We want to build a pneumatic rehabilitation glove for people whose left hand has gone weak or limp, mostly after a stroke. A small air unit on the table closes the hand and opens it again, at home, every day. It's for a medium hand: fingers up to 17 mm thick, thumb up to 20 mm, wrists 165 to 195 mm round. Each finger should go from straight to at least 160° of total bend and the thumb to 90°, with 0.1 kg held at each fingertip. All five should close within 5 s. The user sets strength and speed, and a helper must be able to rest any single digit by hand, without a menu.

The glove with its hose should stay under 200 g and the whole set under 550 g. The glove has to work up to 1 m from the unit. The unit should fit in 140 x 90 x 55 mm, not counting hose and lead, and be quiet enough to talk over. It runs from a 12 V, 1 A wall adapter (12 W) with a 5.5 x 2.1 mm plug. It also needs an input for our sensing glove, which goes on the healthy hand and has a 3.5 mm jack plug. Air at the hand must never pass 150 kPa, even if the control fails, and one push must let all the air go.

Plan for 30,000 sets a year. We're an injection moulder with a sewing room. Our blow-moulding line can't run rubbery materials, so bear that in mind.

The designer's answer:

## What a limp hand asks for

The wearer may give no help, so the glove has to drive both strokes. The load of 0.1 kg is 0.98 N at the fingertip. The middle finger is the longest lever, about 103 mm from its first bend to its tip, so the load asks at most 0.10 N m there and less further on. The glove also has to bend itself into a fist, and that turns out to cost more than the load.

## One bellows for both strokes

A flat bladder on the back of the finger can close it but not open it. Opening would need a second bladder in the palm, where the hand should grip. A bellows does both: pressure lengthens it and vacuum shortens it. I tie its underside to an elastic tape along the back of the digit, so that growth turns into curl.

The folds are 16 mm across the crests and 10 to 11.1 mm at the roots, a mean diameter of 12.7 mm. At 100 kPa that gives 0.1 x 127 = 12.7 N, plus 0.5 N from folds that sit pressed short: 13.2 N. The bellows' axis lies 21.5 mm above the finger's own, so a relaxed finger feels 0.28 N m from its fourth group on.

In the fist a group of four folds bends up to 20° past relaxed and grows by 7.5 mm. Folds and tape then take back about 0.19 N m, which leaves 0.09 N m. From the fourth group on, the load asks 0.07 N m at most. At the first group the lever is only 13.4 mm, but the stretch is smaller too: 0.12 N m is left against 0.10. Folds of 11 mm mean diameter and the same stiffness would give about 0.22 N m and lose nearly all of it in the fist. Much larger ones would crowd fingers that stand about 25 mm apart.

The thumb has five groups, the little finger six, index and ring seven, and the middle finger eight. On a straight finger the folds sit about 1.7 mm apart and are 1.65 mm thick, so they close up and act as the end stop.

## Keeping the push in the finger

The tape has to stretch over the knuckles, so it can't hold the thrust. On a finger that resists, each group would simply grow by 13.2 / (0.8 + 1.4) = 6 mm, over 40 mm on the index finger, and push the pocket off. A 0.8 mm braided polyester cord therefore runs down both sides of the digit, level with the wearer's joints, and round the fingertip. Over the first three groups it rises toward the root block, which shortens the lever there. It fixes the digit's length, so the thrust can only curl it.

Between groups, a collar clips over the bellows' neck and into a foot sewn through the tape. A closed ring would have to be forced over the 16 mm crests, 28 times a glove, so the collar is open below. At the ends the bellows is bonded into a root block on the hand and a cap over the nail. It is round, so it needs no clocking, and one root block and one tip cap serve all five digits.

## Resting one digit

Electric valves in the unit would need five long tubes. At 1.2 m, five 6 x 3 mm silicone tubes weigh about 145 g, which leaves too little of the 200 g. One 7 x 4 mm hose weighs about 36 g. So one hose feeds a manifold on the wrist, and each digit has a hand-turned stopcock.

Four stopcocks stand in a row at 15 mm pitch. A fifth would widen the 57 mm manifold to 72 mm on a 64 mm cuff, so the thumb's sits in its own tube. Each plug carries a greased silicone sleeve that seals it and holds its setting.

The stopcocks are three-way. A two-way one would trap the air of a digit that is shut off in the fist. Forced straight, the bellows shrink in the ratio of about 90 to 48 cm³ for all five, which would press that air from 70 to (101 + 70) x 90 / 48 - 101 = 220 kPa, out of the relief valve's reach. So the plug's cross hole has a third leg, which faces the digit's tube when the handle is turned, while one end of the hole meets a groove in the barrel that leads to the outside air.

At the barrel's wall the ends of the cross hole reach 30° to each side, the groove 15° and the manifold's port 17 to 19°. The groove therefore opens at 90 - 30 - 15 = 45°, the third leg at 44°, and the manifold closes at 47 to 49°, so no setting of the handle traps air. One of the plug's two lugs is 1 mm longer than the other, so that the plug goes in only one way round.

## Pressure and vacuum from one pump

A second pump for vacuum would take the floor space of the valves and still need a valve to vent. One 12 V diaphragm pump (3 l/min, +130 and -60 kPa) works through two three-port solenoid valves. With one coil on, the pump's outlet feeds the hose; with the other on, its inlet draws from it. With both off, the hose is open to the filter.

Closing all five digits means filling about 105 cm³ of bellows and hose to some 70 kPa, 42 cm³ of it new volume: about 115 cm³ of free air. At a mean flow of 37 cm³/s that takes about 3 s.

A sensor reads the pressure at the hose socket, and the pump stops at the chosen strength, 20 to 100 kPa. Speed is the pump's duty. If control fails, a relief valve opens at 115 kPa within 10%, and the pump itself stalls at 130 kPa. A rocker in the side wall cuts the 12 V to pump and coils, which vents the hose.

The pump lies in ribs on foam, above vents. Pump and coils plug into the board with small keyed connectors. The stop switch has a larger series, because in an output its plug would short it.

## Cloth that a limp hand can enter

A full glove is hard to pull over fingers that don't help. Here two panels meet under the heel of the hand in an unsewn slit, the palm ahead of them is bare, the knuckle pieces cover only the back of each digit, and closed pockets hold just the front part. The black panels and the cuff are 2 mm loop-faced neoprene, so that the cuff and a loose strap can hook onto them anywhere. Pockets, knuckle pieces and webs are 1.5 mm neoprene.

## Moulded, cut and bought

At 30,000 sets the 28 collars and 28 feet come to 840,000 each a year, so both are single mouldings without screws. The collar is ABS; the foot is acetal, because its hooks must spring. Root blocks, tip caps, manifold shells and the unit's case are ABS with drafted walls. The stopcock bodies are polycarbonate and the plugs polyethylene. Key mat and plug sleeves are pressed silicone. Webs, cuff, hook tape, label and face are cut on steel-rule dies; the black panels are stretched over a last.

The bellows are bought in 80 Shore A TPU, blown in one length with a closed tip, since our line takes no elastomer. Pump, valves, tape, tubes and connectors are bought too.

## Sewing first, air last

Pockets, tape, feet, root blocks and tip caps are sewn while nothing covers the stitch holes. Then each bellows is pressed short, its ends are bonded in, and the collars clip it down. Manifold, plugs and tubes follow.

In the unit, the leads and the sensor tube have enough slack for the lid to tip open with everything connected. Tubes pull off their barbs, and the hose leaves the unit with a 40° turn. A burst bellows can't be changed without breaking two bonds, the price of one airtight joint a digit. That stays open until the buyer says whether a burst may cost the glove; if not, the ends need a clamp in place of cement.

## Check against the brief

- **Fit:** met. The bores are 19 and 22 mm for digits of 17 and 20 mm, and the cuff still laps about 36 mm on a 195 mm wrist.
- **Bend:** met by calculation, 180 to 200° a finger against 160°, and 100° for the thumb against 90°.
- **0.1 kg a digit:** to be tested. By calculation the load alone is carried, but the margin is thin at the middle finger's first group, 0.12 against 0.10 N m, and the weight of finger and glove comes on top. Stiff joints would use it up. That weight has to go into the sum before release; if it falls short, the folds must be wider.
- **Opening:** not yet met with the load, by calculation. Vacuum pulls with about 5.6 N, 0.12 N m along most of the finger but only some 0.08 at the first group. Palm down with the 0.1 kg, the middle finger asks 0.10 there, so the cord must run lower past that group to lengthen the lever, and the result be tested. Such a pull suits a limp hand, not a clenched one.
- **Closing in 5 s:** about 3 s by estimate, to be tested.
- **Strength and speed:** met, by set pressure and pump duty.
- **Resting a digit:** met. Two neighbouring handles can't both reach 90°, but they fit side by side at 75° and seal from 50°.
- **150 kPa:** met, 130 kPa at stall. A digit that is shut off stands open to the outside air from 45° of its handle's turn, before the manifold closes at 47 to 49°, so forcing it open traps nothing. The stopcocks' sealing must be tested. The folds may start to squirm at about 115 kPa on a relaxed hand, yet the relief valve can open as late as 115 x 1.1 = 127 kPa. It must be replaced by one that opens between 100 and 115 kPa, or the folds made stiffer, and the result tested.
- **One push lets all air go:** met. A digit whose stopcock is shut is already empty, and the rocker vents the rest.
- **Mass:** 170 g and 470 g by estimate, to be weighed.
- **Unit size:** met, about 123 x 77 x 46 mm with the hose plug in, against 140 x 90 x 55 mm.
- **Reach:** met with 1.2 m of hose for 1 m.
- **Supply:** met, through a 5.5 x 2.1 mm socket. Pump 0.38 A, one coil 0.13 A and electronics 0.06 A make 0.57 A of the adapter's 1 A, about 7 W.
- **Sensing glove:** met, with a 3.5 mm socket.
- **Noise:** to be tested.
- **Daily use:** not shown. The folds' fatigue life has to be worked out, then proved by cycling at 100 kPa.
- **30,000 sets a year:** open until mould cavities and sewing hours are worked out.

design.py (build123d, millimetres) builds the pieces and their assembly, and ends with product, the parts list, where each made piece names the folder of its shop programs. Its other words: bodies: what moves as one, the first standing still; joins: how the copies of a body hold; joints: a tree, each at 0 in the pose drawn; holds_by: the pair that keeps a setting, or hand, or load; loose: taken away before the rest moves; stops: copies that meet at the end of a range; cables: drawn only; order: each copy with the way it comes from, and how far; show: about six seconds of the product at work; stands: false if it is held, hung or bolted down; flexes: a piece that bends as the hinge; slings: cloth or cord fast to two bodies; in_place: wound, tied or threaded where it sits; yearly: how many are made in a year; spec: the ratings, loads, sizes and flows of such a product; turn: leaves its place by turning; drives: what moves each axis; tools: tool points with their payload. Part 1 of 3:

FILE: design.py
"""Pneumatic hand rehabilitation glove (left hand) with its pump unit."""

import functools
import math
from bisect import bisect
from itertools import accumulate

from build123d import *


UP = (Align.CENTER, Align.CENTER, Align.MIN)
DOWN = (Align.CENTER, Align.CENTER, Align.MAX)
DRAFT, PIN_TAPER = 1, 0.009  # on moulded walls, in degrees; on long core pins, per mm
SHUT_OFF = 3  # where the halves of a mould meet
SIDES = (-1, 1)

# ---------------------------------------------------------------- actuators
# Each digit is one soft bending axis: one bellows with groups of folds between collars, whose feet stand on one rail of woven elastic tape.
GROUP_PITCH = 15.5  # collar to collar, along the bellows
GROUP_BEND = 10  # bend of one group on the relaxed hand
ARC_R = GROUP_PITCH / math.radians(GROUP_BEND)
RAIL_DROP, RAIL_T, RAIL_W = 10, 1, 16  # bellows' axis to the middle of the rail; the tape, which runs from the root block's heel to the tip plate's toe
COLLAR_W, COLLAR_L, COLLAR_TOP, COLLAR_R = 15, 5, 7.5, 2.5
FOLDS = 4
CREST_D, NECK_D = 16, 11.1
ROOT_D = 10  # a group's middle root is as wide as the necks, which steadies it; the two beside it are this deep, for the stroke of the fist
BELLOWS_WALL, FOLD_RADIUS = 0.55, 0.55  # crests and roots are rounded to this radius in the middle of the wall
FREE_PITCH = 3  # of the folds as moulded, near the middle of their stroke; on the relaxed hand they sit pressed shorter
# The bellows comes straight and round, so it needs no clocking. Its open neck is bonded into the root block, its closed end into the tip cap
ROOT_NECK_L, BOND, LEAD_IN = 8, 0.1, 0.3
WORKING_KPA, RELIEF_KPA, STALL_KPA = 100, 115, 130  # the highest strength, the relief valve's setting, and the most that the pump gives
# In TPU of 80 Shore A a group of folds stiffens as it opens, and stands about 115 kPa on the relaxed hand before it squirms.
# Rail and cloth stretch with 1.4 N/mm a group, as the skin over a joint does. A stay of braided polyester along both sides of the digit,
# level with the wearer's joints, keeps the digit's length whether it bends or resists, so that the thrust can only curl it.
FOLD_RATE, FIST_RATE, RAIL_RATE = 0.35, 0.8, 1.4  # N/mm a group: the folds when relaxed, their mean from there to the fist, and the rail
MEAN_D = (CREST_D + (NECK_D + ROOT_D) / 2) / 2 - BELLOWS_WALL  # of the wall's middle
PRELOAD = FOLD_RATE * (FOLDS * FREE_PITCH + COLLAR_L - GROUP_PITCH)  # N
THRUST = WORKING_KPA / 1000 * math.pi / 4 * MEAN_D**2 + PRELOAD  # N
STAY_D, STAY_STATIONS, STAY_ANGLES = 0.8, (0.5, 1, 2), (45, 65, 83)  # groups from the root block, and degrees from the crown there; further on it lies at 90
STAY_ROUND_TIP = ((0.8, 9.5), (0.25, 17))  # share of the digit's half width, and how far ahead of the tip cap
COLLAR_GAP, COLLAR_BOTTOM = 9.8, -9.4  # open below, so that it clips over the neck
# Its legs straddle a rib of the foot, which takes side loads; two spring hooks of the foot catch in notches of the legs and take only the lift
NOTCH_Z, NOTCH_H, NOTCH_DEPTH = -6.2, 2.3, 0.8
CATCH, CATCH_OVERTRAVEL, CATCH_H, CATCH_W, CATCH_T, CATCH_ROOT = 0.7, 0.25, 1.7, 3, 0.8, -10.3
FOOT_W, FOOT_L, FOOT_T, FOOT_PLAY, FOOT_RIB_T, FOOT_RIB_TOP = 17, 8.6, 1.2, 0.1, 1.6, -4.6
STITCH_D, STITCH_PITCH = 1.3, 3.4  # holes for the thread
FOOT_STITCHES = [(i * 2.4, j * 2.7) for i in SIDES for j in SIDES]
TIP_POST_X, TIP_POST_T, TIP_PLATE_W, TIP_PLATE_L, TIP_HEEL = 3, 1.4, 16, 13, 6.3  # under the tip cap, ahead of it over the nail, and behind it
TIP_POST_AHEAD, TIP_BLEND, TIP_BLEND_Z = 6, 1.5, -8.9  # the posts run on under the dome, and blend into the plate at both ends
TIP_STITCHES = [(side * x, y) for side in SIDES for x, y in ((4.8, 4.3), (6.1, -8), (2.8, -10.8))]  # all through rail and pocket
BLOCK_W, BLOCK_L, BOSS_D, BOSS_L = 14.5, 14, 7, 0.9  # root block, and the ring round its barb
SEAT_Z, SEAT_SLOPE, PLATE_W, PLATE_HEEL_W, PLATE_TOE, PLATE_HEEL, PLATE_T = -9.4, 12, 20.4, 16.4, 2.5, 21.5, 1.3  # its base plate
PLATE_EAR = (8.3, 6.5)  # a hole in each ear takes the stitch that holds the toe down, and an end of the stay
PLATE_STITCHES = [(side * x, y) for side in SIDES for x, y in (PLATE_EAR, (5.6, 14.8), (5.6, 18.8))]  # those in the heel go through the rail
# digit: groups of folds, bend of the closed hand, where its knuckle piece begins and ends (in groups), root (x, y, z, yaw, pitch, roll), lean of the root block about the bellows
DIGITS = {
    "thumb": (5, 100, (-0.05, 2), (-56.4, -23.3, 267.6, -35.5, 11.5, -49), -11),
    "index": (7, 200, (0.5, 3), (-29.5, -63.9, 291.4, -20.5, -12.5, -7.5), -1),
    "middle": (8, 200, (-0.3, 4), (-4.9, -75.2, 291.2, -7, -10, -1), 7),
    "ring": (7, 200, (0, 3), (19.7, -67.2, 285.6, 3.8, -8.5, 1.3), 21),
    "little": (6, 180, (0.05, 2), (45.5, -56.3, 268.9, 15.8, -10, 11), 35),
}
FINGERS = ("index", "middle", "ring", "little")

# ---------------------------------------------------------------- cloth
BLACK_T, BLUE_T, PATCH_T = 2, 1.5, 0.8
FINGER_R, THUMB_R = 11, 12.5  # outside; the bores are 19 and 22
CLOTH_DROP = RAIL_DROP + RAIL_T / 2  # bellows' axis to the cloth on the finger's back
JOINT_DROP = CLOTH_DROP + FINGER_R  # and to the finger's own axis
SEAM_SLANT = 17.5  # degrees: the pocket's mouth, where the knuckle piece is butted and zigzagged to it, lies further forward on the palm side
POCKET_SKIRT, POCKET_L, POCKET_NOSE_R, POCKET_RISE = 3, 21, 3.5, 24  # it runs to a point on the nail's side
CUFF_W, CUFF_H, CUFF_R, CUFF_END, CUFF_X, CUFF_TAB_R = 64, 46, 20, 19, -1, 3
CUFF_HOOK_W, CUFF_HOOK_Y, CUFF_HOOK_X = 15, 9, -6  # the ends lap 63 mm, for wrists of 160 to 205 mm
# The hand, from the cuff to the knuckles: y, thumb side (x, z), crown (x, z), little-finger side (x, z), palm z, fullness of the two upper quarters
HAND_ROWS = (
    (10, -31, 1, -8, 27, 32, 0, -25, 2.7, 2.1),
    (0, -32, 0, -8, 25, 32, -2, -25, 2.6, 2.1),
    (-20, -36, -7, -8, 21.5, 33, -5.5, -27, 2.3, 2.15),
    (-40, -50, -18, -7, 16, 32, -8.5, -33, 2.1, 2.1),
    (-60, -53.5, -11, -10, 22.5, 40, -17, -31, 2.9, 1.9),
    (-80, -47.4, 0, -16, 30.6, 47.3, -14, -26, 3.2, 1.8),
    (-90, -43, 1, -19, 34.3, 50, -12, -24, 3.3, 1.8),
)
KEEL_X = 9  # the opening along the palm
KNUCKLE_Y, THUMB_Y, PALM_Y = -81, -41, -50  # front edges of the three black panels
SIDE_SEAM_X, SIDE_SEAM_SLOPE = -45, 7.5  # the back panel's lower edge falls toward the little finger, so that it runs on under that root block
WEB_CORNERS = [(-5.8, 13.6, 0.5), (-17.6, -1.3, 0.5), (-1, -4, 8), (0.3, -19, 30), (-2.2, -31.5, 0.4), (-0.6, -32, 0.4), (7, -12, 5), (10.4, -4.3, 0.5), (7, -3.7, 3)]  # between thumb and index (x, y, radius)
BINDING_L, BINDING_W, BINDING_T, BINDING_AT = 22, 4.5, 0.6, (-0.5, 2.8, -48)  # black tape over the seam behind the web (x, y, angle)
# Between two fingers: the next finger, the web's root and front in groups from the root block, and how far the next finger's root stands back
FINGER_WEBS = {"index": ("middle", 0.4, 2.8, -0.4), "middle": ("ring", 0.3, 2.2, 0.6), "ring": ("little", 0.3, 2, 0.45)}
WEB_ANGLE, WEB_NOTCH = 80, 3  # round the finger from its crown; depth of the notch in front
STRAP_L, STRAP_END_L, STRAP_END_W, STRAP_W = 190, 60, 27, 32
PATCH_L, PATCH_W, PATCH_R = 22, 15, 4
PATCH_XS = [side * (STRAP_L / 2 - PATCH_L) for side in SIDES]
THREAD_D, SEAM_INSET = 0.5, 1.5  # the stitching that shows round the hook patches and along the binding

# ---------------------------------------------------------------- manifold and stopcocks (z = 0 is the manifold's top)
VALVE_PITCH, VALVE_Y, PIPE_Z = 15, -19.3, -7.5
VALVE_XS = [VALVE_PITCH * (k - 1.5) for k in range(4)]
MANIFOLD_W, MANIFOLD_FRONT, MANIFOLD_BACK, MANIFOLD_H, MANIFOLD_R, MANIFOLD_WALL = 57, -14.3, 15.5, 14, 9, 1.6
LABEL_MARGIN, LABEL_T = 1.6, 0.3
BADGE_L, BADGE_H, BADGE_R, BADGE_T, BADGE_Y, BADGE_Z = 19, 8, 3, 0.5, -3.5, -5.5
INLET_XS = (-15, 15)  # thumb loop, supply hose
GALLERY_Y, GALLERY_D, GALLERY_BORE, GALLERY_HALF, GALLERY_TAPER = -4, 7.6, 4.8, 25.5, 0.45
PIPE_D, PORT_D, THROAT_D = 5.8, 2, 1.6
MANIFOLD_SCREWS, MANIFOLD_SEAT_Z = [(side * 7.5, 4.5) for side in SIDES], -5  # under the label
MANIFOLD_TACKS = [(-7, 10.5), (7, 10.5), (0, 0)]  # where the base is sewn to the cuff
BARREL_D, BARREL_TOP, BARREL_BOTTOM, PLUG_D = 9.6, 6.7, -6, 6  # from the pipe's axis
PLUG_TAPER = 0.12  # on the radius, from the lip up
# The plug runs free in its barrel. A greased silicone sleeve on its waist, squeezed by 0.31 (21%), seals it and keeps its setting
PLUG_PLAY, WAIST_D, WAIST_TOP, SEAL_D, SEAL_BORE, SEAL_L = 0.25, 3.8, 4, 6.6, 3.7, 5.2
SPOUT_D, SPOUT_BORE = 3, 1.8  # the ends of the cross hole stand in the sleeve's holes and take it round
# When the plug is shut, a third leg of the cross hole faces the digit's port and one end of the hole a groove in the barrel, which leads past the sleeve to the outside air
LEG_D, LEG_BORE, ESCAPE_W, ESCAPE_R = 2.8, 1.6, 1.6, 3.8
LIP_TOP, LIP_BOTTOM, LIP_D, LIP_CATCH = -3.1, -4.3, 5.5, 0.15  # keeps the plug in, on which the air has no end thrust
HUB_D, HUB_TOP, HANDLE_L, HANDLE_W, HANDLE_T, HANDLE_BLEND = 8.4, 11.8, 21, 3.6, 3.8, 3
VALVE_TURN, LUGS, LUG_ANGLE = 90, ((-90, 2.2), (90, 3.2)), 36  # the lugs (angle, height) differ, so that a plug goes in only one way round; a plug is shut from 50 degrees on; neighbours that are both shut lie side by side at 75
BARB_L, BARB_D, BARB_RIDGE = 5.5, 4.1, 4.5  # for 6 x 3 tube
HOSE_BARB_L, HOSE_BARB_D, HOSE_BARB_RIDGE = 8, 5.4, 5.9  # for 7 x 4 hose
TUBE, HOSE, INNER_TUBE, SENSOR_TUBE = (6, 3), (7, 4), (5, 3), (4, 2)  # outside, bore
SLACK_AT, SLACK_RS, SLACK_TURNS = (92, -88), (56, 70), 1.4
LINK_R, LINK_BEND, THUMB_VALVE_LEAN = 12, 40, -25  # the short tube from the thumb's stopcock, and that stopcock's lean about it
TUBE_BENDS = {"index": 12, "middle": 24, "ring": 16, "little": 12}  # radii; no tube bends tighter than two diameters
INNER_BEND = 15

# ---------------------------------------------------------------- pump unit (origin on the table, under its middle)
UNIT_L, UNIT_W, UNIT_R, UNIT_WALL = 108, 74, 20, 2.2
UNIT_FLOOR, UNIT_SPLIT, UNIT_TOP, LIP_H = 2, 29.5, 46, 2
VENT_XS, VENT_W = (20, 24, 28, 32), 1.6
FACE_L, FACE_W, FACE_R, FACE_T = 97, 63, 15, 0.5
KEY_X, KEY_PITCH, KEY_DS, KEY_PLAY = -38, 17, (9, 11, 9), 0.5
KEYS = [(KEY_X, KEY_PITCH * (k - 1)) for k in range(3)]
KEYPAD_W, KEYPAD_L, KEYPAD_T = 13.5, 47.5, 1
CASE_SCREWS = [(i * 41, j * 26.5) for i in SIDES for j in SIDES]
SCREW_SEAT_Z = 25.5
BOARD_Z, BOARD_T, BOARD_R, SWITCH_H = 36, 1.6, 1.5, 5
BOARD_OUTLINE = [(-47, -22), (-35, -22), (-35, -33.5), (37, -33.5), (37, -22), (47, -22), (47, -3.5), (37, -3.5), (37, 10.5), (-25, 10.5), (-25, 22), (-47, 22)]
BOARD_SCREWS = [(-28.5, 17.5), (-28.5, -12), (-9, -29.5), (33, 7)]
DISPLAY_AT, WINDOW_L, WINDOW_W = (8, 0), 13, 18  # two digits for mode, strength and minutes, dark behind the smoked face until lit
JACK_X, JACK_PIN_Y = 4, -20.6
# The set's second glove, which senses the healthy hand for mirror training, plugs in here; that glove itself is left out
MIRROR_X, MIRROR_PIN_Y, MIRROR_PINS, MIRROR_PORT_D = 17, -29.3, ((-0.9, 0), (1.1, 2.4), (1.1, 7.9)), 8.5  # 3.5 mm jack CUI SJ1-3533NG; sleeve, tip and ring pins
MIRROR_WIDE, MIRROR_LEN, MIRROR_HIGH, MIRROR_AXIS, MIRROR_NOSE_D, MIRROR_NOSE_L = 8.2, 14, 12.3, 7, 6, 4
STOP_X, STOP_Z, STOP_PANEL = 24, 14, 1.8  # the switch in the 12 V line, low in the side wall
ROCKER_L, ROCKER_W, ROCKER_RIM, ROCKER_CUT_L, ROCKER_CUT_W, ROCKER_DEPTH, ROCKER_TILT = 15, 10.5, 1.5, 13.5, 8.5, 10.5, 11  # rocker switch 15 x 10.5
ROCKER_TABS, ROCKER_TAB_W, ROCKER_TAB_L = (0, 5), 2.8, 6
SENSOR_AT, SENSOR_W, SENSOR_H, SENSOR_PORT_D, SENSOR_PORT_L, SENSOR_PITCH = (41.7, -14), 7, 3.5, 3, 6, 2.54  # pressure sensor XGZP6859D, under the board
TAPPING_X, TAPPING_TOP, TAPPING_BORE, SENSOR_BEND, SENSOR_LOOP_Z = 47.8, -6.2, 1.2, 8, 7.5  # its spigot under the hose socket, and the loop of tube between them
# The corners of that tube's way. It lies in one turn of slack, so that it reaches the sensor while the lid is tipped open
SENSOR_LOOP = [(*SENSOR_AT, 22.5), (42, -21.5, SENSOR_LOOP_Z), (43, -0.4, SENSOR_LOOP_Z), (43, -0.4, 23.8), (TAPPING_X, -16, 23.8), (TAPPING_X, -16, SENSOR_LOOP_Z)]
BUZZER_X, BUZZER_Y, BUZZER_PITCH = -26, -25.5, 5
HEADERS = {"pump": (32, -15), "open": (32, -22.5), "close": (32, -30), "stop": (15, -11.9)}
PUMP_Y, PUMP_Z, PUMP_FRONT, PUMP_HEAD_L, PUMP_L, PUMP_D, MOTOR_D = 16, 19.8, -23, 27, 58, 27, 24.4
NOZZLE_D, NOZZLE_L, NOZZLE_OFFSET = BARB_D, 6, 4.5
FOAM_T, FOAM_L, FOAM_X, FOAM_SQUEEZE, FOAM_WRAP = 1.5, 22, -9.5, 0.45, 358
MOTOR_FOAM_L, MOTOR_FOAM_X = 8, 30  # a narrow band at the motor's tail, which leaves the rest of the can bare
CRADLES = ((FOAM_X - 7, PUMP_D), (FOAM_X + 7, PUMP_D), (MOTOR_FOAM_X, MOTOR_D))  # each rib's place, and the pump's diameter there
RIB_T = 1.4
SOLENOID_X, SOLENOID_Y, SOLENOID_Z, COIL_PITCH = -9, -17, 12.5, 15
SOLENOID_YS = {"open": SOLENOID_Y + COIL_PITCH / 2, "close": SOLENOID_Y - COIL_PITCH / 2}
COIL_L, COIL_W, COIL_H, HEAD_L, HEAD_BOTTOM, HEAD_TOP = 20, 13, 15, 8, -5.9, 15.5
PRESSURE_Z, SUCTION_Z, OUTLET_Z, FILTER_D, FILTER_L = -1, 8, 11.8, 8, 7.5  # the valve block's ports, from its coils' axes
HOOK_WIDE, HOOK_ARM, HOOK_BARB = 7, 1.3, 0.95  # snap hooks over its coils
SOCKET_Y, SOCKET_BACK_X, SOCKET_MOUTH_X, SOCKET_BORE, SOCKET_OD, SOCKET_DEPTH = 1, 45.3, 61.5, 7.6, 11, 14.5
SOCKET_ENTRY, SOCKET_STEP_X, SOCKET_FLAT, SOCKET_NECK, HOSE_PLUG_GRIP = 8.6, 54.6, 12, 9.6, 7
RELIEF_SLANT, RELIEF_D, RELIEF_L = 20, 8, 13  # it lies in the slanting run from the valve block to the hose socket
BAYONET_X, BAYONET_TURN, LUG_D, LUG_R = 58.2, 40, 2, 5.5
TONGUE_T, TONGUE_ROOT, TONGUE_END, TONGUE_SLOT, CLICK_Y, CLICK = 1.3, -2.5, 2.4, 1, 1.25, 0.3  # each lug clicks past a bump on a sprung tongue
JACK_PIN, JACK_MOUTH, JACK_WIDE, JACK_HIGH, JACK_BLOCK, JACK_LEN = 2.0, 6.4, 9, 11, 3.5, 14.5  # DC socket 5.5 x 2.1
JACK_FRONT, JACK_AXIS, JACK_DEEP, JACK_SLEEVE, JACK_SIDE, JACK_TAB = 13.7, 6.5, 9.5, 6, (4.7, 3), (2.4, 0.4, 3.5)
DC_GRIP_D, DC_GRIP_L, DC_BARREL_D, DC_BORE = 8, 20, 5.5, 2.1
JST_PH, JST_XH = (2, 5.9, 4.5, 6), (2.5, 7.4, 5.75, 7)  # two-pole headers: pitch, length, width, height
HEADER_FLOOR, LEAD_PLUG_PROUD, HEADER_HOLES = 1.5, 2, {JST_PH: 0.75, JST_XH: 1}
# The stop switch has the larger series, so that its plug goes into no output, which it would short
SERIES = {name: JST_XH if name == "stop" else JST_PH for name in HEADERS}
HEADER_PITCH = {name: series[0] for name, series in SERIES.items()}
ADAPTER_W, ADAPTER_L, ADAPTER_H, MAINS_PITCH = 44, 72, 31, 18.6  # Europlug


# ================================================================ places
def frame(x, y, z, yaw=0, pitch=0, roll=0):
    return Pos(x, y, z) * Rot(0, 0, yaw) * Rot(pitch, 0, 0) * Rot(0, roll, 0)


def point(place, x=0, y=0, z=0):
    return (place * Pos(x, y, z)).position


def way(place, x, y, z):
    return point(place, x, y, z) - place.position


def bent(s):
    """From one place on a bellows' axis to the place s groups further on; a digit runs toward -y."""
    return Pos(0, 0, -ARC_R) * Rot(s * GROUP_BEND, 0, 0) * Pos(0, 0, ARC_R)


def station(digit, s):
    """On the bellows' axis, s groups from the root block."""
    return frame(*DIGITS[digit][3]) * bent(s)


def root_place(digit):
    return station(digit, 0) * Rot(0, DIGITS[digit][4], 0)


def sleeve_r(digit):
    return THUMB_R if digit == "thumb" else FINGER_R


def cloth_station(digit):
    """In groups from the root block: where a digit's knuckle piece and pocket have their origin. The seam between them lies square to the digit there."""
    return DIGITS[digit][2][1] - SEAM_SLANT / GROUP_BEND


def cloth_place(digit):
    return station(digit, cloth_station(digit))


MANIFOLD = frame(6, 0, 320, pitch=27, roll=14)
HAND = frame(-4, 12, 286, yaw=6, pitch=24)
PANELS = HAND * Pos(SIDE_SEAM_X, 0, 0) * Rot(0, SIDE_SEAM_SLOPE, 0) * Pos(-SIDE_SEAM_X, 0, 0)
CUFF = MANIFOLD * Pos(CUFF_X, 0, -MANIFOLD_H - CUFF_H / 2)
WEB = HAND * frame(-50, -75, 9, -8, -25, -53)
UNIT = Pos(-144, -54, 0)
STRAP = frame(-39, -6.5, PATCH_T, yaw=-8) * Pos(-STRAP_L / 2, 0, 0)
ADAPTER = frame(*SLACK_AT, ADAPTER_H, yaw=-50) * Rot(0, 180, 0)
VALVES = {finger: MANIFOLD * Pos(x, VALVE_Y, PIPE_Z) for finger, x in zip(FINGERS, VALVE_XS)}
ROOT_BACK = BLOCK_L - COLLAR_L / 2
LINK_START = station("thumb", 0) * Pos(0, ROOT_BACK + BOSS_L + 0.1 + BARB_L + 1.2, 0)
VALVES["thumb"] = LINK_START * Pos(0, 0, LINK_R) * Rot(LINK_BEND, 0, 0) * Pos(0, 1.2 + BARB_L + BARREL_D / 2 + 0.5, -LINK_R) * Rot(0, THUMB_VALVE_LEAN, 0)
SOCKET = UNIT * Pos(0, SOCKET_Y, UNIT_SPLIT)
VALVE_BLOCK = UNIT * Pos(SOLENOID_X, SOLENOID_Y, SOLENOID_Z)
OUTLET = VALVE_BLOCK * Pos(NOZZLE_L, COIL_PITCH / 2, OUTLET_Z)  # the tip of the barb for the hose
RELIEF_RUN = point(SOCKET, SOCKET_BACK_X - BARB_L) - OUTLET.position
RELIEF_ASIDE = Vector(0, RELIEF_RUN.Y, RELIEF_RUN.Z)
RELIEF_WAY = Vector(RELIEF_ASIDE.length / math.tan(math.radians(RELIEF_SLANT)), 0, 0) + RELIEF_ASIDE
RELIEF = Location(Plane(OUTLET.position + RELIEF_RUN / 2, x_dir=RELIEF_WAY, z_dir=RELIEF_WAY.cross(Vector(0, 1, 0))))
PUMP = UNIT * Pos(PUMP_FRONT, PUMP_Y, PUMP_Z)
JACK = UNIT * Pos(JACK_X, JACK_PIN_Y, BOARD_Z) * Rot(0, 180, 0)
DC_PLUG = JACK * Pos(0, -JACK_FRONT, JACK_AXIS)
MIRROR_JACK = UNIT * Pos(MIRROR_X, MIRROR_PIN_Y, BOARD_Z) * Rot(0, 180, 0)
STOP_SEAT = Pos(STOP_X, UNIT_WALL - UNIT_W / 2 + (UNIT_SPLIT - STOP_Z) * math.tan(math.radians(DRAFT)) - STOP_PANEL, STOP_Z) * Rot(90, 0, 0)
STOP_SWITCH = UNIT * STOP_SEAT
SENSOR = UNIT * Pos(*SENSOR_AT, BOARD_Z) * Rot(0, 180, 0)
UNDER_BOARD = {name: UNIT * Pos(x, y, BOARD_Z) * Rot(0, 180, 0) for name, (x, y) in HEADERS.items()}


def along(origin, direction):
    """A place whose z runs in that direction."""
    return Location(Plane(origin=origin, z_dir=direction))


def core_pin(diameter, length):
    """A passage that widens from z = 0, by the draft of its pin."""
    return Cone(diameter / 2, diameter / 2 + PIN_TAPER * length, length, align=UP)


def barb(length=BARB_L, stem=BARB_D, ridge=BARB_RIDGE):
    """A hose barb standing on z = 0."""
    with BuildPart() as part:
        with BuildSketch(Plane.XZ):
            Polygon((0, 0), (stem / 2, 0), (stem / 2, length - 3), (ridge / 2, length - 2.8), (stem / 2, length), (0, length), align=None)
        revolve(axis=Axis.Z)
    return part.part


# ================================================================ actuators
FOLD_R = ARC_R - COLLAR_L / 2 / math.tan(math.radians(GROUP_BEND / 2))
FOLD_PITCH = FOLD_R * math.radians(GROUP_BEND) / FOLDS


def fold_plane(u):
    """Across the bellows, u along its folds."""
    centre = -ARC_R + COLLAR_L / 2 / math.sin(math.radians(GROUP_BEND / 2))
    return Plane(Pos(0, 0, centre) * Rot(math.degrees(u / FOLD_R) - GROUP_BEND / 2, 0, 0) * Pos(0, 0, FOLD_R) * Rot(90, 0, 0))


def ring_d(n):
    """Across root or crest number n."""
    return (NECK_D, CREST_D, ROOT_D, CREST_D)[n % 4]


def flank_angle(n):
    """Between the bellows' axis and the flank that follows root or crest number n, in radians."""
    span = Vector(abs(ring_d(n + 1) - ring_d(n)) / 2 - 2 * FOLD_RADIUS, FOLD_PITCH / 2)  # from the centre of a root's arc to that of a crest's
    return math.pi / 2 - math.atan2(span.Y, span.X) + math.asin(2 * FOLD_RADIUS / span.length)


def fold_ring(n, inside):
    """The rounding of root or crest number n, outside or inside: its plane, and the start, middle and end of its arc."""
    outward = 1 if n % 2 else -1
    centre = (ring_d(n) - BELLOWS_WALL) / 2 - outward * FOLD_RADIUS
    radius = FOLD_RADIUS + outward * (-1 if inside else 1) * BELLOWS_WALL / 2
    start, end = 0 if n == 0 else -flank_angle(n - 1), 0 if n == 2 * FOLDS else flank_angle(n)
    return fold_plane(n * FOLD_PITCH / 2), [(centre + outward * radius * math.cos(a), radius * math.sin(a)) for a in (start, (start + end) / 2, end)]


def upright(plane):
    """A sketch plane through that plane's normal."""
    return Plane(Location(plane) * Rot(90, 0, 0))


def bellows_body(neck, closed, inside):
    """The outside of a group of folds and its necks as far as the collars' middles, or the room in them; closed, with the last neck and its dome."""
    rings = [fold_ring(n, inside) for n in range(2 * FOLDS + 1)]
    r = NECK_D / 2 - inside * BELLOWS_WALL
    with BuildPart() as body:
        for plane, arc in rings:
            with BuildSketch(upright(plane)):
                with BuildLine():
                    ThreePointArc(*arc)
                    Polyline(arc[2], (0, arc[2][1]), (0, arc[0][1]), arc[0])
                make_face()
            revolve(axis=Axis(plane.origin, plane.z_dir))
        for (near, (*_, end)), (far, (start, *_)) in zip(rings, rings[1:]):  # flanks
            for plane, (radius, z) in ((near, end), (far, start)):
                with BuildSketch(plane.offset(z)):
                    Circle(radius)
            loft(ruled=True)
        with BuildSketch(rings[0][0]):
            Circle(r)
        extrude(amount=-neck)
        plane = rings[-1][0]
        with BuildSketch(plane):
            Circle(r)
        extrude(amount=COLLAR_L / 2)
        if closed:
            with BuildSketch(upright(plane)):
                with BuildLine():
                    dome = CenterArc((0, COLLAR_L), r, 0, 90)
                    Polyline(dome @ 1, (0, COLLAR_L / 2), (r, COLLAR_L / 2), dome @ 0)
                make_face()
            revolve(axis=Axis(plane.origin, plane.z_dir))
    return body.part


def bellows_length(neck=COLLAR_L / 2, closed=False):
    # A digit's bellows is one seamless blow moulding, bought from a maker of bellows since the blow moulder here takes no elastomer.
    # Its root, middle and tip lengths are the parts of that one unit, each on the link that it moves with; nothing is joined between them
    outside, room = (bellows_body(neck, closed, inside) for inside in (False, True))
    with BuildPart() as bellows:
        add(outside)
        add(room, mode=Mode.SUBTRACT)
    return bellows.part


def make_bellows_root():
    return bellows_length(neck=ROOT_NECK_L)


def make_bellows():
    return bellows_length()


def make_bellows_tip():
    return bellows_length(closed=True)


SADDLE_R, SADDLE_Z = THUMB_R + RAIL_T, -CLOTH_DROP - THUMB_R - 0.1  # pressed into the rail by the stitches
FOOT_TOP = RAIL_T + FOOT_T - CLOTH_DROP
BORE_R = (NECK_D + BOND) / 2


def make_collar():
    """A clip that holds a neck down on its foot."""
    side, floor = COLLAR_W / 2, COLLAR_W / 2 - NOTCH_DEPTH
    with BuildPart() as collar:
        with BuildSketch(Plane.XZ) as outline:
            with Locations((0, COLLAR_TOP)):
                Rectangle(COLLAR_W, COLLAR_TOP - COLLAR_BOTTOM, align=(Align.CENTER, Align.MAX))
            fillet(outline.vertices().group_by(Axis.Y)[-1], COLLAR_R)
            Circle(BORE_R, mode=Mode.SUBTRACT)
            Rectangle(COLLAR_GAP, COLLAR_W, align=(Align.CENTER, Align.MAX), mode=Mode.SUBTRACT)
            chamfer(outline.vertices().group_by(Axis.Y)[0], LEAD_IN)
            for way_out in SIDES:
                Polygon(*[(way_out * x, NOTCH_Z + z) for x, z in ((floor, 0), (side, 0), (side, NOTCH_H + 1), (floor, NOTCH_H))[::way_out]], align=None, mode=Mode.SUBTRACT)
        extrude(amount=COLLAR_L / 2, both=True)
    return collar.part


def tip_socket():
    """The room in the tip cap: a seat for the bellows' closed end, with a lead-in."""
    half = COLLAR_L / 2
    with BuildPart() as socket:
        with BuildSketch():
            with BuildLine():
                Polyline((BORE_R, -half), (BORE_R + 0.05, half - LEAD_IN), (BORE_R + 0.05 + LEAD_IN, half), (0, half), (0, -half - BORE_R))
                CenterArc((0, -half), BORE_R, -90, 90)
            make_face()
        revolve(axis=Axis.Y)
    return socket.part


def stitch_pins(spots, length):
    """The pins that form closed stitch holes from below; each ends at its spot."""
    return [along(spot, (0, 0, -1)) * core_pin(STITCH_D, length) for spot in spots]


def tip_holes(length=6):
    return stitch_pins([(x, y, FOOT_TOP + 0.2) for x, y in TIP_STITCHES], length)


def tip_posts():
    with BuildPart() as posts:
        for toward, end in zip(SIDES, (TIP_POST_AHEAD, COLLAR_L / 2 - 0.1)):
            with BuildSketch(Plane.XZ):
                with Locations(*[(side * TIP_POST_X, -NECK_D / 2) for side in SIDES]):
                    Rectangle(TIP_POST_T, 3.7, align=(Align.CENTER, Align.MAX))
            extrude(amount=-toward * (end + TIP_BLEND), taper=DRAFT)
            with BuildSketch(Plane.YZ):
                with Locations((toward * (end + COLLAR_L / 2), TIP_BLEND_Z)):
                    RectangleRounded(COLLAR_L, COLLAR_L, TIP_BLEND, align=(Align.CENTER, Align.MIN))
            extrude(amount=TIP_PLATE_W / 2, both=True, mode=Mode.SUBTRACT)
    return posts.part


def make_tip_cap():
    """Takes the bellows' thrust; two posts lead it into a plate that is sewn through rail and pocket before the bellows goes in."""
    r, half, posts, socket, holes = COLLAR_TOP - 0.05, COLLAR_L / 2, tip_posts(), tip_socket(), tip_holes()
    with BuildPart() as cap:
        with BuildSketch(Plane.XY.offset(FOOT_TOP)) as plan:
            edge = [(TIP_PLATE_W / 2 - abs(y) * math.tan(math.radians(DRAFT)), y) for y in (-TIP_PLATE_L, 0, TIP_HEEL)]
            Polygon(*edge, *[(-x, y) for x, y in edge[::-1]], align=None)
            fillet(plan.vertices().group_by(Axis.Y)[0], 5)
        extrude(amount=-THUMB_R / 2)
        for amount in (-TIP_HEEL, TIP_PLATE_L):
            with BuildSketch(Plane.XZ):
                with Locations((0, SADDLE_Z)):
                    Circle(2 * SADDLE_R)
                    Circle(SADDLE_R + FOOT_T + 0.1, mode=Mode.SUBTRACT)
                    Circle(SADDLE_R - 0.1)
            extrude(amount=amount, taper=-0.6 * DRAFT, mode=Mode.SUBTRACT)
        with BuildSketch():
            with BuildLine():
                Polyline((0, -half - r), (0, half), (r, half), (r + 0.05, 0), (r, -half))
                CenterArc((0, -half), r, -90, 90)
            make_face()
        revolve(axis=Axis.Y)
        add(posts)
        add([socket, *holes], mode=Mode.SUBTRACT)
    return cap.part


CATCH_X, CATCH_Z = COLLAR_W / 2 + FOOT_PLAY, NOTCH_Z + CATCH_OVERTRAVEL  # a hook's inner face, and the underside of its barb


def foot_windows():
    """Up through the foot to the underside of each barb; the three sides on which the mould shuts lean more than the hook's."""
    with BuildPart() as windows:
        for depth in (0, 7):
            shut, drafted = (depth * math.tan(math.radians(angle)) for angle in (SHUT_OFF, 0.6 * DRAFT))
            with BuildSketch(Plane.XY.offset(CATCH_Z - depth)):
                with Locations((CATCH_X + drafted, 0)):
                    Rectangle(CATCH + 0.3 + shut + drafted, CATCH_W + 0.2 + 2 * shut, align=(Align.MAX, Align.CENTER))
        loft(ruled=True)
        mirror(about=Plane.YZ)
    return windows.part


def make_foot():
    """A saddle that is sewn through rail and cloth, with a seat for each of the collar's legs, a rib between them and a hook outside each."""
    windows, rib, tip = foot_windows(), COLLAR_GAP / 2 - FOOT_PLAY / 2, CATCH_X - FOOT_PLAY - CATCH
    with BuildPart() as foot:
        with BuildSketch(Plane.XY.offset(FOOT_TOP)):
            RectangleRounded(FOOT_W, FOOT_L, 0.6)
        extrude(amount=-5, taper=-DRAFT)
        for inner, floor in ((rib, COLLAR_BOTTOM), (tip, CATCH_ROOT)):  # the legs' seats, and the room in which the hooks bend
            with BuildSketch(Plane.XY.offset(floor)):
                with Locations((inner, 0)):
                    Rectangle(FOOT_W / 2, COLLAR_L + FOOT_PLAY, align=(Align.MIN, Align.CENTER))
                mirror(about=Plane.YZ)
            extrude(amount=FOOT_TOP - floor, taper=-DRAFT, mode=Mode.SUBTRACT)
        with BuildSketch(Plane.XZ):  # the rib cradles the neck, and its slopes lead the legs in
            Polygon((rib - 0.03, FOOT_TOP), (rib - 0.06, NOTCH_Z), (rib - 1, FOOT_RIB_TOP), (0, FOOT_RIB_TOP), (0, FOOT_TOP), align=None)
            mirror(about=Plane.YZ)
            Circle(BORE_R, mode=Mode.SUBTRACT)
        extrude(amount=FOOT_RIB_T / 2, both=True)
        with BuildSketch(Plane.XZ):
            top = CATCH_Z + CATCH_H
            Polygon((CATCH_X - 0.1, CATCH_ROOT - 0.5), (CATCH_X + CATCH_T + 0.1, CATCH_ROOT - 0.5), (CATCH_X + CATCH_T, top), (CATCH_X + 0.15, top), (tip, CATCH_Z + 0.4), (tip, CATCH_Z), (CATCH_X - 0.1, CATCH_Z), align=None)
            mirror(about=Plane.YZ)
        extrude(amount=CATCH_W / 2, both=True)
        add(windows, mode=Mode.SUBTRACT)
        with BuildSketch(Plane.XZ):
            with Locations((0, SADDLE_Z)):
                Circle(SADDLE_R)
        extrude(amount=FOOT_L, both=True, mode=Mode.SUBTRACT)
        with Locations(*[(x, y, FOOT_TOP) for x, y in FOOT_STITCHES]):
            Hole(STITCH_D / 2, 2 * FOOT_T)
    return foot.part


SOCKET_FLOOR = ROOT_BACK - 1.8


def root_block_bore():
    """The socket for the bellows' open neck, with a shoulder to stop on, and the port through the barb."""
    mouth, step, end = -COLLAR_L / 2, ROOT_NECK_L - COLLAR_L / 2, ROOT_BACK + BOSS_L + BARB_L + 1
    throat = NECK_D / 2 - BELLOWS_WALL
    with BuildPart() as bore:
        with BuildSketch():
            Polygon((0, mouth), (BORE_R + 0.05 + LEAD_IN, mouth), (BORE_R + 0.05, mouth + LEAD_IN), (BORE_R - 0.03, step), (throat, step),
                    (throat - 0.1, SOCKET_FLOOR), (PORT_D / 2, SOCKET_FLOOR), (PORT_D / 2, end), (0, end), align=None)
        revolve(axis=Axis.Y)
    return bore.part


SEAT = Pos(0, 0, SEAT_Z) * Rot(SEAT_SLOPE, 0, 0)


def plate_holes(length=3):
    return stitch_pins([point(SEAT, x, y, PLATE_T + 0.3) for x, y in PLATE_STITCHES], length)


def make_root_block():
    """Its long heel spreads the moment of the thrust over the back of the hand, and is sewn through the rail's end."""
    spout, bore, holes = along((0, ROOT_BACK - 0.2, 0), (0, 1, 0)) * barb(BOSS_L + BARB_L + 0.3), root_block_bore(), plate_holes()
    seat = lambda y: (y, SEAT_Z + PLATE_T / 2 + y * math.tan(math.radians(SEAT_SLOPE)))
    toe, heel = PLATE_TOE + 0.7, ROOT_BACK - 1
    with BuildPart() as block:
        with BuildSketch(Plane(SEAT * Location(Plane.YZ))):  # base plate, with rounded ends
            with Locations(((PLATE_TOE + PLATE_HEEL) / 2, PLATE_T / 2)):
                SlotOverall(PLATE_HEEL - PLATE_TOE, PLATE_T)
        extrude(amount=PLATE_W / 2, both=True, taper=DRAFT / 2)
        with BuildSketch(Plane(SEAT)) as plan:  # it narrows from the ears to the heel
            edge = [(PLATE_W / 2 - 1, PLATE_TOE - 0.2), (PLATE_W / 2, PLATE_TOE + 2), (PLATE_W / 2, PLATE_EAR[1] + 2), (PLATE_HEEL_W / 2, PLATE_HEEL + 0.2)]
            Polygon(*edge, *[(-x, y) for x, y in edge[::-1]], align=None)
            fillet(plan.vertices().group_by(Axis.Y)[-1], 2)
        extrude(amount=2 * PLATE_T, both=True, mode=Mode.INTERSECT)
        with BuildSketch(Plane.YZ):
            with Locations((ROOT_BACK - BLOCK_L / 2, COLLAR_TOP - BLOCK_W / 2)):
                RectangleRounded(BLOCK_L, BLOCK_W, 0.7)
        extrude(amount=BLOCK_W / 2, both=True, taper=DRAFT / 2)
        with BuildSketch(Plane.YZ):  # leg
            Polygon(seat(toe), seat(heel), (heel, -6), (toe, -6), align=None)
        extrude(amount=BLOCK_W / 2 - 0.6, both=True, taper=DRAFT / 2)
        with Locations(along((0, ROOT_BACK - 0.2, 0), (0, 1, 0))):
            Cylinder(BOSS_D / 2, BOSS_L + 0.2, align=UP)
        add(spout)
        add([bore, *holes], mode=Mode.SUBTRACT)
    return block.part


# A digit's rail is one length of tape, hot-cut from the roll. Its root, middle and tip lengths are the parts of that one tape,
# each on the link that it moves with; it is neither cut nor seamed between them
def rail_section(place, sag=1.0):
    """Across the tape, whose middle lies at that place: on the saddle, or with less sag toward flat."""
    r = (SADDLE_R - RAIL_T / 2) / sag
    with BuildSketch(Plane(place * Location(Plane.XZ))) as section:
        with BuildLine():
            arcs = [CenterArc((0, -r), r + side * RAIL_T / 2, 90 - math.degrees(RAIL_W / 2 / r), math.degrees(RAIL_W / r)) for side in SIDES]
            for end in (0, 1):
                Line(arcs[0] @ end, arcs[1] @ end)
        make_face()
    return section.sketch


def rail_length(toe=0):
    start, end = (rail_section(bent(s) * Pos(0, 0, -RAIL_DROP)) for s in (0, 1))
    with BuildPart() as rail:
        revolve(start, axis=Axis((0, 0, -ARC_R), (1, 0, 0)), revolution_arc=GROUP_BEND)
        if toe:
            extrude(end, amount=toe, dir=way(bent(1), 0, -1, 0))
    return rail.part


def make_rail():
    return rail_length()


def make_rail_tip():
    return rail_length(TIP_PLATE_L)


def rail_root(digit):
    """From the first foot the tape flattens, turns to the root block's lean, and runs on under its plate to the heel."""
    lean, flat = DIGITS[digit][4], 0.02
    free = [rail_section(bent(s) * Rot(0, share * lean, 0) * Pos(0, 0, -RAIL_DROP), sag) for s, share, sag in ((1, 0, 1), (0.7, 0, 1), (0.25, 0.35, 0.6))]
    sewn = [rail_section(Rot(0, lean, 0) * SEAT * Pos(0, y, -RAIL_T / 2), flat) for y in (PLATE_TOE, PLATE_HEEL)]
    with BuildPart() as rail:
        loft(free + sewn, ruled=True)
    return rail.part


def make_thumb_rail_root():
    return rail_root("thumb")


def make_index_rail_root():
    return rail_root("index")


def make_middle_rail_root():
    return rail_root("middle")


def make_ring_rail_root():
    return rail_root("ring")


def make_little_rail_root():
    return rail_root("little")


# ================================================================ cloth
def hand_spots(n):
    """Evenly spaced points round one row of the hand."""
    y, left, left_z, crown_x, crown, right, right_z, palm, n_left, n_right = HAND_ROWS[n]
    quarters = ((KEEL_X, right_z, right, palm, 2.6, True), (crown_x, right_z, right, crown, n_right, False), (crown_x, left_z, left, crown, n_left, True), (KEEL_X, left_z, left, palm, 2.15, False))
    fine = []
    for x0, z0, x1, z1, full, backward in quarters:
        for k in range(60):
            t = math.radians(90 - 1.5 * k if backward else 1.5 * k)
            r = (abs(math.cos(t)) ** full + abs(math.sin(t)) ** full) ** (-1 / full)
            fine.append(Vector(x0 + (x1 - x0) * r * math.cos(t), y, z0 + (z1 - z0) * r * math.sin(t)))
    fine = fine[25:] + fine[:26]
    run = [0, *accumulate((b - a).length for a, b in zip(fine, fine[1:]))]
    spots = [(bisect(run, s := run[-1] * k / 24) - 1, s) for k in range(24)]
    return [fine[i] + (fine[i + 1] - fine[i]) * ((s - run[i]) / (run[i + 1] - run[i])) for i, s in spots]


def hand_section(n, inset):
    """That row, inset square to the sloping cloth."""
    before, spots, after = (hand_spots(min(max(k, 0), len(HAND_ROWS) - 1)) for k in (n - 1, n, n + 1))
    inward = [(spots[(k + 1) % 24] - spots[k - 1]).cross(before[k] - after[k]).normalized() for k in range(24)]
    moved = [at + Vector(to.X, 0, to.Z) * (inset / (1 - to.Y**2)) for at, to in zip(spots, inward)]
    return Wire([Edge.make_spline(moved, periodic=True, parameters=list(range(25)))])


@functools.cache
def hand_form(inset=0.0):
    """The hand in its black cloth, as the panels lie; with an inset, the last that the cloth is stretched over."""
    return Solid.make_loft([PANELS.inverse() * HAND * hand_section(n, inset) for n in range(len(HAND_ROWS))])


def black_panel(x0, x1, front, z0, z1):
    with BuildPart() as panel:
        with Locations((x0, front, z0)):
            Box(x1 - x0, -front, z1 - z0, align=(Align.MIN,) * 3)
        add(hand_form(), mode=Mode.INTERSECT)
        add(hand_form(BLACK_T), mode=Mode.SUBTRACT)
    return panel.part


def make_back_panel():
    return black_panel(-70, 70, KNUCKLE_Y, 0, 50)


def make_thumb_panel():
    return black_panel(-70, KEEL_X, THUMB_Y, -50, 0)


def make_palm_panel():
    return black_panel(KEEL_X, 70, PALM_Y, -50, 0)


CUFF_FLAT_X, CUFF_LAP = CUFF_W / 2 - CUFF_R, BLACK_T + PATCH_T
CUFF_SEAM = Plane(CUFF.inverse() * HAND * Rot(-90, 0, 0))  # the hand panels' rear edge


def cuff_line(inset):
    """Round the wrist (x, z), that far inside the cuff's outer face. Its tail laps under the wrist and up the little-finger side"""
    x, z, r = CUFF_W / 2 - inset, CUFF_H / 2 - inset, CUFF_R - inset
    with BuildLine() as line:
        FilletPolyline((2 - CUFF_FLAT_X, -z), (x, -z), (x, z), (-x, z), (-x, -z - CUFF_LAP), (CUFF_HOOK_X, -z - CUFF_LAP), radius=r)
        add(tail_line(inset - CUFF_LAP, CUFF_H / 2 - CUFF_R - 1))
    return line.wire()


def tail_line(inset, end):
    with BuildLine() as line:
        FilletPolyline((CUFF_HOOK_X, inset - CUFF_H / 2), (CUFF_W / 2 - inset, inset - CUFF_H / 2), (CUFF_W / 2 - inset, end), radius=CUFF_R - inset)
    return line.wire()


def band(outer, inner):
    """The section of a strip of cloth between two lines."""
    with BuildSketch() as section:
        with BuildLine():
            add([outer, inner])
            for end in (0, 1):
                Line(outer @ end, inner @ end)
        make_face()
    return section.sketch


def make_cuff():
    section = band(cuff_line(0), cuff_line(BLACK_T))
    with BuildPart() as cuff:
        extrude(Plane.XZ.offset(-CUFF_END) * section, amount=2 * CUFF_END, dir=(0, -1, 0))
        split(bisect_by=CUFF_SEAM)
        fillet(cuff.faces().filter_by(Axis.Z).sort_by(Axis.X)[-1].edges().sort_by(SortBy.LENGTH)[:2], CUFF_TAB_R)
    return cuff.part


def make_cuff_hook():
    section = band(tail_line(-PATCH_T, 0), tail_line(0, 0))
    with BuildPart() as strip:
        extrude(Plane.XZ * section, amount=CUFF_HOOK_W / 2, both=True)
    return strip.part


def make_hook_patch():
    with BuildPart() as patch:
        with BuildSketch():
            RectangleRounded(PATCH_L, PATCH_W, PATCH_R)
        extrude(amount=PATCH_T)
    return patch.part


def fingertip_form(radius, inset):
    """A dome on z = 0 that runs out to a point."""
    r, nose, rise = radius - inset, POCKET_NOSE_R - inset, math.radians(POCKET_RISE)
    reach = (POCKET_L - POCKET_SKIRT - POCKET_NOSE_R) / math.cos(rise)  # from the dome's centre to the nose's
    flank = math.degrees(math.asin((radius - POCKET_NOSE_R) / reach))
    point_place = Pos(0, 0, POCKET_SKIRT) * Rot(-POCKET_RISE, 0, 0)
    with BuildPart() as form:
        with BuildSketch(Plane.XZ):
            with BuildLine():
                dome = CenterArc((0, POCKET_SKIRT), r, 0, 90)
                Polyline(dome @ 1, (0, 0), (r, 0), dome @ 0)
            make_face()
        revolve(axis=Axis.Z)
        with BuildSketch(upright(Plane(point_place))):
            with BuildLine():
                tip = CenterArc((0, reach), nose, flank, 90 - flank)
                Polyline(tip @ 1, (0, 0), Vector(r - 0.2, 0).rotate(Axis.Z, flank), tip @ 0)
            make_face()
        revolve(axis=Axis(point_place.position, way(point_place, 0, 0, 1)))
    return form.part


def finger_form(digit, inset=0.0):
    """A digit in its cloth, from behind the knuckle to its point; with an inset, the last."""
    radius, start, end = sleeve_r(digit), -1.5 - cloth_station(digit), DIGITS[digit][0] - cloth_station(digit)
    axis = Pos(0, 0, -CLOTH_DROP - radius) * Rot(90, 0, 0)
    tip = bent(end) * axis * fingertip_form(radius, inset)
    with BuildPart() as form:
        with BuildSketch(Plane(bent(start) * axis)):
            Circle(radius - inset)
        revolve(axis=Axis((0, 0, -ARC_R), (1, 0, 0)), revolution_arc=(end - start) * GROUP_BEND)
        add(tip)
    return form.part


def pocket_mouth(digit):
    """Where the pocket's mouth crosses the digit's axis."""
    return point(bent(SEAM_SLANT / GROUP_BEND), 0, 0, -CLOTH_DROP - sleeve_r(digit))

def finger_cloth(digit, corner, size):
    """What lies in that box of the cloth round a digit."""
    outside, finger = finger_form(digit), finger_form(digit, BLUE_T)
    with BuildPart() as cloth:
        with Locations(corner):
            Box(*size, align=(Align.MIN,) * 3)
        add(outside, mode=Mode.INTERSECT)
        add(finger, mode=Mode.SUBTRACT)
    return cloth.part


def knuckle(digit):
    """Over the back of the digit from the black cloth to the pocket; open on the palm side."""
    mouth, back = pocket_mouth(digit), point(bent(DIGITS[digit][2][0] - cloth_station(digit)), 0, 0, -CLOTH_DROP).Y
    return finger_cloth(digit, (-20, mouth.Y, mouth.Z), (40, back - mouth.Y, 40))


def make_thumb_knuckle():
    return knuckle("thumb")


def make_index_knuckle():
    return knuckle("index")


def make_middle_knuckle():
    return knuckle("middle")


def make_ring_knuckle():
    return knuckle("ring")


def make_little_knuckle():
    return knuckle("little")


def pocket_side(digit, side):
    """One of a pocket's two sides; their seam runs under the rail, round the point and back along the palm side."""
    return finger_cloth(digit, (10 * (side - 1), pocket_mouth(digit).Y - 100, -100), (20, 100, 100))


def make_pocket_inner_side():
    return pocket_side("index", -1)


def make_pocket_outer_side():
    return pocket_side("index", 1)


def make_thumb_pocket_outer_side():
    return pocket_side("thumb", -1)


def make_thumb_pocket_inner_side():
    return pocket_side("thumb", 1)


def strap_outline():
    """Corners (x, y, radius) of the auxiliary strap: two end tabs and a wider middle"""
    end, neck = STRAP_L / 2, STRAP_L / 2 - STRAP_END_L
    half = [(neck - 8, -STRAP_W / 2, 10), (neck, -STRAP_END_W / 2 + 2, 6), (end, -STRAP_END_W / 2, 7)]
    half += [(x, -y, r) for x, y, r in reversed(half)]
    return half + [(-x, -y, r) for x, y, r in half]


def rounded_outline(corners):
    with BuildSketch() as outline:
        Polygon(*[corner[:2] for corner in corners], align=None)
        for x, y, r in corners:
            fillet(outline.vertices().sort_by_distance((x, y, 0))[0], r)
    return outline.sketch


def make_thumb_web():
    outline = rounded_outline(WEB_CORNERS)
    with BuildPart() as web:
        extrude(outline, amount=BLUE_T)
    return web.part


BINDING = Pos(*BINDING_AT[:2], BLUE_T) * Rot(0, 0, BINDING_AT[2])


def make_binding():
    with BuildPart() as tape:
        with BuildSketch():
            RectangleRounded(BINDING_L, BINDING_W, 0.5)
        extrude(amount=BINDING_T)
    return tape.part


def finger_web_layout(finger):
    """The place of the web beside that finger, and its corners (x, y, radius)."""
    other, root, front, behind = FINGER_WEBS[finger]
    seam = lambda digit, s, side: point(station(digit, s) * Pos(0, 0, -JOINT_DROP) * Rot(0, side * WEB_ANGLE, 0), 0, 0, FINGER_R + 0.1)
    a, b, c, d = seam(finger, root, 1), seam(finger, front, 1), seam(other, front + behind, -1), seam(other, root + behind, -1)
    plane = Plane(origin=(b + c) / 2, x_dir=c - b, z_dir=(c - b).cross(a + d - b - c))
    a, b, c, d = ((round(at.X, 1), round(at.Y, 1), 0.4) for at in map(plane.to_local_coords, (a, b, c, d)))
    return Location(plane) * Pos(0, 0, -BLUE_T / 2), [a, b, (0, WEB_NOTCH, 2), c, d]


def finger_web(finger):
    outline = rounded_outline(finger_web_layout(finger)[1])
    with BuildPart() as web:
        extrude(outline, amount=BLUE_T)
    return web.part


def make_index_web():
    return finger_web("index")


def make_middle_web():
    return finger_web("middle")


def make_ring_web():
    return finger_web("ring")


def make_auxiliary_strap():
    outline = rounded_outline(strap_outline())
    with BuildPart() as strap:
        extrude(outline, amount=BLUE_T)
    return strap.part


# ================================================================ manifold and stopcocks
def manifold_corners(inset=0.0):
    x, front, back = MANIFOLD_W / 2 - inset, MANIFOLD_FRONT + inset, MANIFOLD_BACK - inset
    small = max(2 - inset, 0.6)
    return [(-x, front, small), (x, front, small), (x, back, MANIFOLD_R - inset), (-x, back, MANIFOLD_R - inset)]


PIPE_PASSES = [(x, MANIFOLD_FRONT + MANIFOLD_WALL / 2) for x in VALVE_XS] + [(x, MANIFOLD_BACK - MANIFOLD_WALL / 2) for x in INLET_XS]
MANIFOLD_BOSS_Z = MANIFOLD_SEAT_Z - MANIFOLD_WALL


def pipe_notches(length=MANIFOLD_WALL + 1):
    with BuildPart() as notches:
        for x, y in PIPE_PASSES:
            out = math.copysign(1, y)
            with BuildSketch(Plane.XZ.offset(out * (MANIFOLD_WALL + 1) / 2 - y)):
                with Locations((x, PIPE_Z)):
                    Circle(PIPE_D / 2 + 0.05)
                    Trapezoid(PIPE_D + 0.9, MANIFOLD_H + PIPE_Z + 1, 90 - SHUT_OFF, align=(Align.CENTER, Align.MAX))
            extrude(amount=length, dir=(0, out, 0))
    return notches.part


def make_manifold_cover():
    notches = pipe_notches()
    outer, inner, recess = (rounded_outline(manifold_corners(inset)) for inset in (0, MANIFOLD_WALL, LABEL_MARGIN - 0.1))
    with BuildPart() as cover:
        extrude(Pos(0, 0, -MANIFOLD_H) * outer, amount=MANIFOLD_H, taper=DRAFT)
        fillet(cover.faces().sort_by(Axis.Z)[-1].edges(), 0.8)
        extrude(Pos(0, 0, -MANIFOLD_H) * inner, amount=MANIFOLD_H - MANIFOLD_WALL - LABEL_T, taper=DRAFT, mode=Mode.SUBTRACT)
        extrude(recess, amount=-LABEL_T, mode=Mode.SUBTRACT)
        add(notches, mode=Mode.SUBTRACT)
        with Locations(*[(x, y, MANIFOLD_BOSS_Z) for x, y in MANIFOLD_SCREWS]):
            Cone(3.6, 3.7, -MANIFOLD_BOSS_Z - 1, align=UP)
            Cylinder(1.3, MANIFOLD_WALL + 1, align=UP, mode=Mode.SUBTRACT)
        with Locations(*[(x, y, MANIFOLD_SEAT_Z) for x, y in MANIFOLD_SCREWS]):
            Cone(2.35, 2.45, -MANIFOLD_SEAT_Z, align=UP, mode=Mode.SUBTRACT)
    return cover.part


def make_manifold_base():
    plate, floor = rounded_outline(manifold_corners(MANIFOLD_WALL + 0.15)), MANIFOLD_WALL - MANIFOLD_H
    with BuildPart() as base:
        extrude(Pos(0, 0, -MANIFOLD_H) * plate, amount=MANIFOLD_WALL)
        for x, y in PIPE_PASSES:  # fingers that close the notches and carry the pipes
            with BuildSketch(Plane.XY.offset(-MANIFOLD_H)):
                with Locations((x, y - math.copysign(0.35, y))):
                    Rectangle(PIPE_D - 0.2, MANIFOLD_WALL + 0.6)
            extrude(amount=MANIFOLD_H + PIPE_Z - 1.2, taper=DRAFT)
            with Locations(along((x, y, PIPE_Z), (0, 1, 0))):
                Cylinder(PIPE_D / 2 + 0.05, 6, mode=Mode.SUBTRACT)
        with BuildSketch(Plane.XY.offset(floor)):  # stops in front of the gallery
            with Locations(*[(x, GALLERY_Y - GALLERY_D / 2 - RIB_T / 2 - 0.1) for x in INLET_XS]):
                Rectangle(6, RIB_T)
        extrude(amount=PIPE_Z + 1 - floor, taper=DRAFT)
        with Locations(*[(x, y, floor) for x, y in MANIFOLD_SCREWS]):
            Cone(2.45, 2.3, MANIFOLD_BOSS_Z - floor, align=UP)
            Cone(0.83, 0.9, MANIFOLD_BOSS_Z - floor, align=UP, mode=Mode.SUBTRACT)
        with Locations(*[(x + side * STITCH_PITCH / 2, y, floor) for x, y in MANIFOLD_TACKS for side in SIDES]):
            Hole(STITCH_D / 2, MANIFOLD_WALL)
    return base.part


def make_label():
    outline = rounded_outline(manifold_corners(LABEL_MARGIN))
    with BuildPart() as label:
        extrude(outline, amount=LABEL_T)
    return label.part


def make_badge():
    with BuildPart() as badge:
        with BuildSketch():
            RectangleRounded(BADGE_L, BADGE_H, BADGE_R)
        extrude(amount=BADGE_T)
    return badge.part


def sector(radius, start, end, z):
    """A sector on the plane z, between two angles from +x."""
    with BuildSketch(Plane.XY.offset(z)) as fan:
        with BuildLine():
            arc = CenterArc((0, 0), radius, start, end - start)
            Polyline(arc @ 1, (0, 0), arc @ 0)
        make_face()
    return fan.sketch


def barrel():
    """A stopcock's barrel with its outlet barb toward -y, not yet bored."""
    with BuildPart() as part:
        Cone(BARREL_D / 2, BARREL_D / 2 - 0.1, BARREL_TOP, align=UP)
        Cone(BARREL_D / 2 - 0.1, BARREL_D / 2, -BARREL_BOTTOM, align=DOWN)
        add(along((0, 0, 0), (0, -1, 0)) * barb(BARREL_D / 2 + 0.5 + BARB_L))
    return part.part


def barrel_bore():
    """The plug's seat, the lip that keeps it in, the two notches whose ends stop it open and shut, and the groove through which a shut digit empties."""
    notches = [(sector(BARREL_D / 2 + 0.2, at - LUG_ANGLE / 2, at + VALVE_TURN + LUG_ANGLE / 2, BARREL_TOP - high - 0.1), high) for at, high in LUGS]
    with BuildPart() as bore:
        with BuildSketch(Plane.XZ):
            r = PLUG_D / 2
            Polygon((0, BARREL_BOTTOM), (r + 0.25, BARREL_BOTTOM), (r + 0.2, LIP_BOTTOM), (LIP_D / 2, LIP_BOTTOM), (LIP_D / 2, LIP_TOP - 0.4), (r, LIP_TOP), (r + PLUG_TAPER, BARREL_TOP - 0.3), (r + PLUG_TAPER + 0.3, BARREL_TOP), (0, BARREL_TOP), align=None)
        revolve(axis=Axis.Z)
        for notch, high in notches:
            extrude(notch, amount=high + 0.1, dir=(0, 0, 1), taper=-0.6 * DRAFT)
        with BuildSketch(Plane.XY.offset(-ESCAPE_W / 2)):  # the groove runs up into a notch, so that the bore's core draws it
            Rectangle(ESCAPE_R, ESCAPE_W, align=(Align.MIN, Align.CENTER))
        extrude(amount=BARREL_TOP, taper=-0.6 * DRAFT)
    return bore.part


INLET_Y = MANIFOLD_BACK + 0.5


def distributor_bores():
    """The gallery, the four outlets and the two rear ports, each as its core pin."""
    gallery = along((-GALLERY_HALF + 0.6, GALLERY_Y, PIPE_Z), (1, 0, 0)) * Cone(GALLERY_BORE / 2 - GALLERY_TAPER + 0.2, GALLERY_BORE / 2 + 0.2, 2 * GALLERY_HALF - 0.6, align=UP)
    outlets = [along((x, GALLERY_Y, PIPE_Z), (0, -1, 0)) * core_pin(THROAT_D, 30) for x in VALVE_XS]
    inlets = [along((x, GALLERY_Y, PIPE_Z), (0, 1, 0)) * core_pin(d, 32) for x, d in zip(INLET_XS, (THROAT_D, 2.8))]
    return gallery, outlets, inlets
